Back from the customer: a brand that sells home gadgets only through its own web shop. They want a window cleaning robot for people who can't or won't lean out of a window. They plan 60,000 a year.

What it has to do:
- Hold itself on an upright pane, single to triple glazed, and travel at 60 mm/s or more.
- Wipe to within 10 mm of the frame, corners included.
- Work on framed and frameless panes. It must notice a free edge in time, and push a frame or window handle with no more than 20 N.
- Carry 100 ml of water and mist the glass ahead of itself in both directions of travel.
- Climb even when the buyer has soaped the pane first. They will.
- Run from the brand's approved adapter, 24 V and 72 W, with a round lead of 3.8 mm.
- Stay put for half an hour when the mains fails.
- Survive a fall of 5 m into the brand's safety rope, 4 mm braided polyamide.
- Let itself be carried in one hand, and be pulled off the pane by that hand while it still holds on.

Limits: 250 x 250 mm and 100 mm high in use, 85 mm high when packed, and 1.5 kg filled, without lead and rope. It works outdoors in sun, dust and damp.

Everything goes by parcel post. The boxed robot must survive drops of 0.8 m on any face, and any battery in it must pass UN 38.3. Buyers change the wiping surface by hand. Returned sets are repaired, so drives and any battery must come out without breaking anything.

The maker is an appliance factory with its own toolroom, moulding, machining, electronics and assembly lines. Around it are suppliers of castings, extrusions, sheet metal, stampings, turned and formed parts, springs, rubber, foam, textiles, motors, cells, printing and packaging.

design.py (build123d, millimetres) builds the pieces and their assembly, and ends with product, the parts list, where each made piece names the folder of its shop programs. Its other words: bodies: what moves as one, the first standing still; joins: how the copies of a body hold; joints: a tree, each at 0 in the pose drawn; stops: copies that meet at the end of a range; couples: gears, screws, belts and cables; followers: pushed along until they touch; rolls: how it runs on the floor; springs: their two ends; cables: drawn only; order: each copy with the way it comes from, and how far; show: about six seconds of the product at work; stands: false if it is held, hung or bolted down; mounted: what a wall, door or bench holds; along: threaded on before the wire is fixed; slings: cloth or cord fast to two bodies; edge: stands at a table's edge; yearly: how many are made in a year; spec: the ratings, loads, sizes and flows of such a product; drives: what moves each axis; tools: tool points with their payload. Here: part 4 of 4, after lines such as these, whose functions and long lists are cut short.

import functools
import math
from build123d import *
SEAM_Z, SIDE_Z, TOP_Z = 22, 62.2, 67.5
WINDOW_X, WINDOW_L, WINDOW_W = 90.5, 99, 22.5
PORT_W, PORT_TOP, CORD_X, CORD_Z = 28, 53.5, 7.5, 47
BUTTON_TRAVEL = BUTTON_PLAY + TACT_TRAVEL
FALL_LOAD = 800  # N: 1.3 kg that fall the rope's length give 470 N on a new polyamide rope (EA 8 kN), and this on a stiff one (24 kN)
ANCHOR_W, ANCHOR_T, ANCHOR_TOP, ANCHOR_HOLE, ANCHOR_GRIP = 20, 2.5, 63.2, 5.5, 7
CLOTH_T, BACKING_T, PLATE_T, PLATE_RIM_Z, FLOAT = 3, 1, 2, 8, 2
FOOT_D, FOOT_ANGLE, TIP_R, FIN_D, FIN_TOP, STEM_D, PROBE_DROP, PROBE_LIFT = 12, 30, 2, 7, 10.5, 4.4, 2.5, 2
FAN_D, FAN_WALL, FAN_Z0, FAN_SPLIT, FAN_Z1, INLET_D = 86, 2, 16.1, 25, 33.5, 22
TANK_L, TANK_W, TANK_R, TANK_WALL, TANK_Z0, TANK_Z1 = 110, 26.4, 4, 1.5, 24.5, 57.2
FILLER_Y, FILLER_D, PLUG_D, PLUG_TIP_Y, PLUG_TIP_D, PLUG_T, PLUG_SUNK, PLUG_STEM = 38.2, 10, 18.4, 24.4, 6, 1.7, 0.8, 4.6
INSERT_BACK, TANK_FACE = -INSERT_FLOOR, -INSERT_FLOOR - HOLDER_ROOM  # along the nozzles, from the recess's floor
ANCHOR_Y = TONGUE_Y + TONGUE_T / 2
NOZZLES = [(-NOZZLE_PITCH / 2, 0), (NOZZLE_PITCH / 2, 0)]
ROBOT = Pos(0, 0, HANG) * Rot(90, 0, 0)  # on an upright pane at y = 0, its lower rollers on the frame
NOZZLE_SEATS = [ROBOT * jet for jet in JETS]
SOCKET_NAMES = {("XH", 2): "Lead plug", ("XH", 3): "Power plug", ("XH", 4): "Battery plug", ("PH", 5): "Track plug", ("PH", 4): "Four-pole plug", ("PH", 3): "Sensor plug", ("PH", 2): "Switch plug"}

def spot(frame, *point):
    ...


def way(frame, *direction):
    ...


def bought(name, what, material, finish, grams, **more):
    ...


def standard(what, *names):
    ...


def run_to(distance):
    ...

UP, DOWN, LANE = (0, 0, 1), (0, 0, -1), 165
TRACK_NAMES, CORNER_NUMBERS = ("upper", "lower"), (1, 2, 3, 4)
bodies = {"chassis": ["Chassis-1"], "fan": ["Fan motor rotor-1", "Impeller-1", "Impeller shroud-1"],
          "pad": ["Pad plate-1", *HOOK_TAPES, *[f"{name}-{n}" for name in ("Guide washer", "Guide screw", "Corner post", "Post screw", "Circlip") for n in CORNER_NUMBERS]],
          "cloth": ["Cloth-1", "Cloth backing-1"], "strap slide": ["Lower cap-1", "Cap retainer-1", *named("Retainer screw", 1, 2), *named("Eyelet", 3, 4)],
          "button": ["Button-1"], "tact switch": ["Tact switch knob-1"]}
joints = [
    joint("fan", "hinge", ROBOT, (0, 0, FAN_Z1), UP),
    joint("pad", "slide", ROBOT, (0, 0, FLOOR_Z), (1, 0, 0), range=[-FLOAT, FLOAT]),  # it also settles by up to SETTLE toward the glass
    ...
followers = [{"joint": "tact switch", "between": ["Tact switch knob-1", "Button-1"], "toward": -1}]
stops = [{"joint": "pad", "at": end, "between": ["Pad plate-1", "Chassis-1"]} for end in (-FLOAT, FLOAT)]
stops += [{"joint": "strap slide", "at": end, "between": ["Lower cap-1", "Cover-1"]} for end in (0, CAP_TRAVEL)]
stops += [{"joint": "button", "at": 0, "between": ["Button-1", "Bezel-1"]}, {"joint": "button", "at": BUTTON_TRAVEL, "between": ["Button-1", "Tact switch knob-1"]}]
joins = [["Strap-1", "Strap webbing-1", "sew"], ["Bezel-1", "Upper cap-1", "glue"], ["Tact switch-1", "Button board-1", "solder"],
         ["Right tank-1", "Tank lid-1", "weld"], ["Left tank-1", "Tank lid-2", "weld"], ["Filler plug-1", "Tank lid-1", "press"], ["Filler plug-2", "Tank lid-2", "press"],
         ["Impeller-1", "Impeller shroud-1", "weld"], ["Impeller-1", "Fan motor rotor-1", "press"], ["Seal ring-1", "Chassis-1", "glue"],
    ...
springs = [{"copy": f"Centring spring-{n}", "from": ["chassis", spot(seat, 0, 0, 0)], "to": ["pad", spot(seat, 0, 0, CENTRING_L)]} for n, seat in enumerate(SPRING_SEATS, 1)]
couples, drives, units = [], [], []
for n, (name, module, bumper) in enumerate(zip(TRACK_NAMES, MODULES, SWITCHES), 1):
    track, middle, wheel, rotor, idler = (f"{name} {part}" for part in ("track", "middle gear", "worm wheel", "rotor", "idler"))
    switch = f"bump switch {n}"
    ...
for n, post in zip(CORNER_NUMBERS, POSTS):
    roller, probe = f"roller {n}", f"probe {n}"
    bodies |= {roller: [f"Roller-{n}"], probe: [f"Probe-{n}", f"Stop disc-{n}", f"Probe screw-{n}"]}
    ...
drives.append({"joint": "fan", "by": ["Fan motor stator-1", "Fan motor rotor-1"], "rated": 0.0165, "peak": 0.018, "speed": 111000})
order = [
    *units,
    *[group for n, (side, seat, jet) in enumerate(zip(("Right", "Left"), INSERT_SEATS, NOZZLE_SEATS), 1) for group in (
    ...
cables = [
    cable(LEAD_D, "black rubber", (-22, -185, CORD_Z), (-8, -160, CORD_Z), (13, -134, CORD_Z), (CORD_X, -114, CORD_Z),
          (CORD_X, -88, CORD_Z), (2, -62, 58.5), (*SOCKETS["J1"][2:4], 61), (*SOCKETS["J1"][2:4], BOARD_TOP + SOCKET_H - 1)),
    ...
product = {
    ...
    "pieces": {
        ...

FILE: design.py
        **bought("Stop disc", "ring magnet 7 x 3 x 2, N35, magnetised along its axis", "neodymium", "nickel", 0.47), **bought("Guide washer", "large washer ISO7093 M3, 9 x 0.8", "steel", "zinc steel", 0.35),
        **{name: bought(name, f"JST {series} {poles}-pole header with keyed plug", "pa66", "white plastic", 0.1 * poles)[name] for (series, poles), name in SOCKET_NAMES.items()},
        **standard("TAPPING 2.2x6.5", "Band screw", "Cap screw", "Retainer screw", "Button board screw", "Insert screw", "Probe screw", "Sensor screw"),
        **standard("TAPPING 2.9x9.5", "Cover screw", "Tank screw", "Guide screw", "Post screw", "Side plate screw", "Track screw", "Board screw"),
        **standard("TAPPING 2.9x13", "Lid screw", "Fan screw"), **standard("ISO7045 M3x4", "Motor screw"), **standard("ISO7380 M3x6", "Fan motor screw"),
        **standard("TAPPING 1.8x9.5", "Switch screw"), **standard("ISO7380 M4x8", "Anchor bolt"), **standard("ISO4032 M4", "Anchor nut"),
        **standard("ISO2338 3x20", "Gear pin"), **standard("ISO2338 4x20", "Idler pin"),
    },
    "bodies": bodies,
    "joins": joins,
    "joints": joints,
    "stops": stops,
    "couples": couples,
    "followers": followers,
    "springs": springs,
    "slings": [["Strap-1", "chassis", "strap slide"], ["Strap webbing-1", "chassis", "strap slide"]],
    "drives": drives,
    "tools": [{"on": "Pad plate-1", "at": spot(ROBOT, 0, 0, 0), "payload_kg": 0.1}],  # the cloth is the tool, and the payload is the water in the tanks
    "cables": cables,
    "order": order,
    "show": [
        {"move": {"button": BUTTON_TRAVEL}, "seconds": 0.3},
        {"move": {"button": 0, "fan": 720}, "seconds": 0.5},
        {"move": {**run_to(LANE), "fan": 3600}, "seconds": 2.3, "steady": True},
        {"move": {"pad": -FLOAT, "fan": 4320}, "seconds": 0.3},  # the rollers meet a frame, and the pad plate gives
        {"move": {"pad": 0, "fan": 4680}, "seconds": 0.2},
        {"move": {**run_to(0), "fan": 7560}, "seconds": 2.3, "steady": True},
        {"move": {"probe 2": PROBE_DROP, "probe 3": PROBE_DROP, "fan": 7920}, "seconds": 0.2},  # the probes find a free edge
        {"move": {"probe 2": 0, "probe 3": 0, "fan": 8280}, "seconds": 0.2},
    ],
    "rolls": {"along": [1, 0, 0], "wheels": [[f"roller {n}", f"Roller-{n}"] for n in (3, 4)]},  # the rollers run along the lower frame, while the tracks drive it on the pane
    "edge": [0, -1, SEAM_Z],  # lead and rope hang down in front of the frame
    "stands": False,
    "mounted": ["Chassis-1"],  # nothing is bolted: the vacuum holds it on the pane
    "spec": {
        "size": [220, None, 220], "grams": 1200, "volts": 24, "watts": 72, "run_hours": 0.5,
        "loads": [{"on": "Rope anchor-1", "newtons": FALL_LOAD, "way": way(ROBOT, 0, -1, 0), "at": spot(ROBOT, -CORD_X, ANCHOR_Y + ANCHOR_T, CORD_Z)},  # a fall of 5 m into the rope
                  {"on": "Lower cap-1", "newtons": 35, "way": way(ROBOT, *UP)}, {"on": "Upper cap-1", "newtons": 35, "way": way(ROBOT, *UP)},  # pulled off by the strap
                  *[{"on": cap, "newtons": 110, "way": way(ROBOT, 0, side, 0)} for cap, side in (("Lower cap-1", 1), ("Upper cap-1", -1))],  # the strap's tension then
                  *[{"joint": f"{name} track", "newton_metres": 0.5} for name in TRACK_NAMES]],
        "flows": [{"of": "air", "in": spot(ROBOT, 0, 0, FAN_Z0), "out": spot(ROBOT, 0, 0, TOP_Z - 1)},
                  *[{"of": "water", "in": spot(ROBOT, side * WINDOW_X, FILLER_Y, TANK_Z1 - 5), "out": spot(seat, *NOZZLES[0], TANK_FACE + 1)} for side, seat in zip((1, -1), NOZZLE_SEATS)]],
    },
}
